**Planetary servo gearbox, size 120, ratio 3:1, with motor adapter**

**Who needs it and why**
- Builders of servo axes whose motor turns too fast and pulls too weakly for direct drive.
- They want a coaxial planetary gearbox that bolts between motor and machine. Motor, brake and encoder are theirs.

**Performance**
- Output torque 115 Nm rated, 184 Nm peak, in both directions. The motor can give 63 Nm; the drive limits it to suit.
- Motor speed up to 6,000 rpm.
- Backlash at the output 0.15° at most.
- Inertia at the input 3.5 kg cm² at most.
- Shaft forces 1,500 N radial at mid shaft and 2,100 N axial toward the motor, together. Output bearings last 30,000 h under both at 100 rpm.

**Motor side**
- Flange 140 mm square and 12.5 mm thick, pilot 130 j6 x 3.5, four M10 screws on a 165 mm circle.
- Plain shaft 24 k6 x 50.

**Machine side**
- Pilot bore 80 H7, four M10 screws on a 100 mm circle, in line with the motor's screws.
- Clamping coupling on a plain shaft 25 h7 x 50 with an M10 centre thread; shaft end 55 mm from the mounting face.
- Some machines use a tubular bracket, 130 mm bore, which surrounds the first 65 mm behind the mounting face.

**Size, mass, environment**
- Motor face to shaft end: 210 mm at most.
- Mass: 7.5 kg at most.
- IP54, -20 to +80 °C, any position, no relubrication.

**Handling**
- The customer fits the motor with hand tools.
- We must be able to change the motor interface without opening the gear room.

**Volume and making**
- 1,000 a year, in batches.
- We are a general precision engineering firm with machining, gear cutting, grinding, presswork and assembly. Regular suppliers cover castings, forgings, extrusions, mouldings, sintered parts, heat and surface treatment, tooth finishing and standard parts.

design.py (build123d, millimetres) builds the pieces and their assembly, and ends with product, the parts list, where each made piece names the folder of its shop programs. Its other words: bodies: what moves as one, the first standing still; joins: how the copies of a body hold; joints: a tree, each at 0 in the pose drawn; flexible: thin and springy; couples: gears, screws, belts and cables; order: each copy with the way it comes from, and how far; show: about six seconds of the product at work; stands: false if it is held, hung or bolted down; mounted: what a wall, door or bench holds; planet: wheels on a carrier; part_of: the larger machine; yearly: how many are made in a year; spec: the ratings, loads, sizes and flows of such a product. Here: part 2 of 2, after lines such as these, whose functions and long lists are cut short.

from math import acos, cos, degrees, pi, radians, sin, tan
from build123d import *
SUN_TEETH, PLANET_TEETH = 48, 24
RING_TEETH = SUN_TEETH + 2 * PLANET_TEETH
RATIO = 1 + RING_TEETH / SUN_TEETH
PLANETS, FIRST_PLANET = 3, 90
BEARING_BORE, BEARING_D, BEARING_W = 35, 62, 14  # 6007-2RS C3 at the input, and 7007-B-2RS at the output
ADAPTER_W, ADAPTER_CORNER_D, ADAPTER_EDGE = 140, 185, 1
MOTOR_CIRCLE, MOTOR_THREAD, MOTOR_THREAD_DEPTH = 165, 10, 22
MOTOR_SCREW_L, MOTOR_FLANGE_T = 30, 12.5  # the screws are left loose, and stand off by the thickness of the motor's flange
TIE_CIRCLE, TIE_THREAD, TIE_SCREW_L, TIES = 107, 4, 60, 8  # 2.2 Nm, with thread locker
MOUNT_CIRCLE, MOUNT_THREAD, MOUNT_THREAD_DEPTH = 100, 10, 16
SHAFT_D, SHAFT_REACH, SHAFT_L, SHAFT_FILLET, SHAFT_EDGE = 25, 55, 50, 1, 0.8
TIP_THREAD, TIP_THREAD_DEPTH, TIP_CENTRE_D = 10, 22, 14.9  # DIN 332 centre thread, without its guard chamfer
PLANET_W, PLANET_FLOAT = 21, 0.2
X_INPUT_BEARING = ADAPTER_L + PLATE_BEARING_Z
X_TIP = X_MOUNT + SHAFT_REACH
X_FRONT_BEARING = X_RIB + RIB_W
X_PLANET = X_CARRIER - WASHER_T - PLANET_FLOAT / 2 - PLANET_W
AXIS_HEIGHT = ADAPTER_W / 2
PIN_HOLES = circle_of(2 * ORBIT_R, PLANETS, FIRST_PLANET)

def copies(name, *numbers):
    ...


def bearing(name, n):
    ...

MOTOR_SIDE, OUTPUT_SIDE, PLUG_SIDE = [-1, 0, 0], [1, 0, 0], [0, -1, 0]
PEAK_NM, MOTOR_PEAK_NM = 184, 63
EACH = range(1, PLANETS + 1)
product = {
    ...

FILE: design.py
    # Both spigots, the plate's nose and their faces take anaerobic sealant, and the gear room is greased for life; neither is a piece or join here
    "joins": [
        ["Ring gear-1", "Output flange-1", "press"],
        ["Input plate-1", "Ring gear-1", "press"],
        ["Motor adapter-1", "Input plate-1", "press"],
        ["Sun gear-1", "Input hub-1", "press"],
        ["Key-1", "Input hub-1", "press"],
        ["Clamp ring-1", "Input hub-1", "clamp"],
        ["Bearing inner ring-1", "Input hub-1", "press"],
        *[[ring, "Carrier shaft-1", "press"] for ring in copies("Output bearing inner ring", 1, 2)],
        *[[ring, "Output flange-1", "press"] for ring in copies("Output bearing outer ring", 1, 2)],
        *[[pin, "Carrier shaft-1", "press"] for pin in copies("Planet pin", *EACH)],
        *[[spring_pin, "Ring gear-1", "press"] for spring_pin in copies("Spring pin", 1, 2, 3, 4)],
        *[[spring_pin, "Input plate-1", "press"] for spring_pin in copies("Spring pin", 1, 2, 5)],
        *[[spring_pin, "Output flange-1", "press"] for spring_pin in copies("Spring pin", 3, 4)],
        *[[f"Pin circlip-{n}", f"Planet pin-{n}", "snap"] for n in EACH],
        ["Sun circlip-1", "Input hub-1", "snap"],
        ["Shaft circlip-1", "Carrier shaft-1", "snap"],
        ["Bore circlip-1", "Input plate-1", "snap"],
    ],
    # Sold without motor, brake or encoder: it has no drives, cables or boards, and all its joints turn without end.
    "joints": [
        {"name": "input", "type": "hinge", "on": "housing", "moves": "input", "at": [X_INPUT_BEARING + BEARING_W / 2, 0, AXIS_HEIGHT], "axis": OUTPUT_SIDE},
        {"name": "output", "type": "hinge", "on": "housing", "moves": "carrier", "at": [X_FRONT_BEARING, 0, AXIS_HEIGHT], "axis": OUTPUT_SIDE},
        *[{"name": f"planet {n}", "type": "hinge", "on": "carrier", "moves": f"planet {n}", "at": [X_PLANET + PLANET_W / 2, y, AXIS_HEIGHT + z], "axis": OUTPUT_SIDE}
          for n, (y, z) in zip(EACH, PIN_HOLES)],
    ],
    "couples": [
        {"follows": "output", "drive": "input", "ratio": 1 / RATIO, "between": ["Planet gear-1", "Sun gear-1"], "planet": True},
        *[{"follows": f"planet {n}", "drive": "output", "ratio": -RING_TEETH / PLANET_TEETH, "between": [f"Planet gear-{n}", "Ring gear-1"], "planet": True} for n in EACH],
    ],
    "order": [
        {"put": ["Output flange-1"]},
        {"group": "carrier", "steps": [
            {"put": ["Carrier shaft-1"]},
            {"put": copies("Planet pin", *EACH), "from": MOTOR_SIDE, "travel": 20},
            {"put": bearing("Output bearing", 1), "from": OUTPUT_SIDE, "travel": 90},
            {"put": ["Bearing spacer-1"], "from": OUTPUT_SIDE, "travel": 80},
            {"put": copies("Thrust washer", *EACH), "from": MOTOR_SIDE, "travel": 30},
            {"put": copies("Needle cage", *EACH), "from": MOTOR_SIDE, "travel": 30},
            {"put": copies("Planet gear", *EACH), "from": MOTOR_SIDE, "travel": 30},
            {"put": copies("Thrust washer", *(PLANETS + n for n in EACH)), "from": MOTOR_SIDE, "travel": 10},
            {"put": copies("Pin circlip", *EACH), "from": MOTOR_SIDE, "travel": 10},
        ]},
        {"put": ["@carrier"], "from": MOTOR_SIDE, "travel": 100},
        {"put": bearing("Output bearing", 2), "from": OUTPUT_SIDE, "travel": 75},
        {"put": ["Shim-1"], "from": OUTPUT_SIDE, "travel": 60},
        {"put": ["Shaft circlip-1"], "from": OUTPUT_SIDE, "travel": 60},
        {"group": "ring", "steps": [
            {"put": ["Ring gear-1"]},
            {"put": copies("Spring pin", 1, 2), "from": MOTOR_SIDE, "travel": 12},
            {"put": copies("Spring pin", 3, 4), "from": OUTPUT_SIDE, "travel": 12},
        ]},
        {"put": ["@ring"], "from": MOTOR_SIDE, "travel": 50},
        {"put": ["Input plate-1"], "from": MOTOR_SIDE, "travel": 20},
        {"put": copies("Tie screw", *range(1, TIES + 1)), "from": MOTOR_SIDE, "travel": 85},
        {"put": ["Spring pin-5"], "from": MOTOR_SIDE, "travel": 12},
        {"put": ["Wave washer-1"], "from": MOTOR_SIDE, "travel": 45},
        {"group": "input", "steps": [
            {"put": ["Input hub-1"]},
            {"put": bearing("Bearing", 1), "from": OUTPUT_SIDE, "travel": 50},
            {"put": ["Key-1"], "from": [0, 1, 0], "travel": 30},
            {"put": ["Sun gear-1"], "from": OUTPUT_SIDE, "travel": 35},
            {"put": ["Sun circlip-1"], "from": OUTPUT_SIDE, "travel": 10},
        ]},
        {"put": ["@input"], "from": MOTOR_SIDE, "travel": 70},
        {"put": ["Bore circlip-1"], "from": MOTOR_SIDE, "travel": 50},
        {"put": ["Clamp ring-1"], "from": MOTOR_SIDE, "travel": 30},
        {"put": ["Stop screw-1"], "from": [0, 0, 1], "travel": 45},
        {"put": ["Clamp screw-1"], "from": PLUG_SIDE, "travel": 75},
        {"put": ["Motor adapter-1"], "from": MOTOR_SIDE, "travel": 60},
        {"put": copies("Adapter screw", 1, 2, 3, 4), "from": MOTOR_SIDE, "travel": 50},
        {"put": ["Plug-1"], "from": PLUG_SIDE, "travel": 15},
        {"put": copies("Motor screw", 1, 2, 3, 4), "from": MOTOR_SIDE, "travel": 25},
    ],
    "show": [{"move": {"input": 1080}, "seconds": 4, "steady": True}, {"move": {"input": 720}, "seconds": 2}],
    "stands": False,
    "mounted": ["Output flange-1"],
    "part_of": "servo axis",
    "spec": {
        "grams": 6900,
        "size": [X_TIP + MOTOR_FLANGE_T + MOTOR_THREAD, ADAPTER_W, ADAPTER_W],
        "ip": 54,
        "mates": [["Motor adapter-1", f"PCD {MOTOR_CIRCLE}"], ["Output flange-1", f"PCD {MOUNT_CIRCLE}"], ["Carrier shaft-1", f"M{TIP_THREAD}"]],
        "work": [{"drive": "input", "by": "motor", "out": "output", "travel": 360 / RATIO, "newtons": 1000 * PEAK_NM, "rated": 1000 * MOTOR_PEAK_NM}],
        "loads": [{"joint": "output", "newton_metres": PEAK_NM},
                  {"on": "Carrier shaft-1", "newtons": 1500, "way": [0, 0, -1], "at": [X_TIP - SHAFT_L / 2, 0, AXIS_HEIGHT]},
                  {"on": "Carrier shaft-1", "newtons": 2100, "way": MOTOR_SIDE, "at": [X_TIP, 0, AXIS_HEIGHT]}],
    },
}
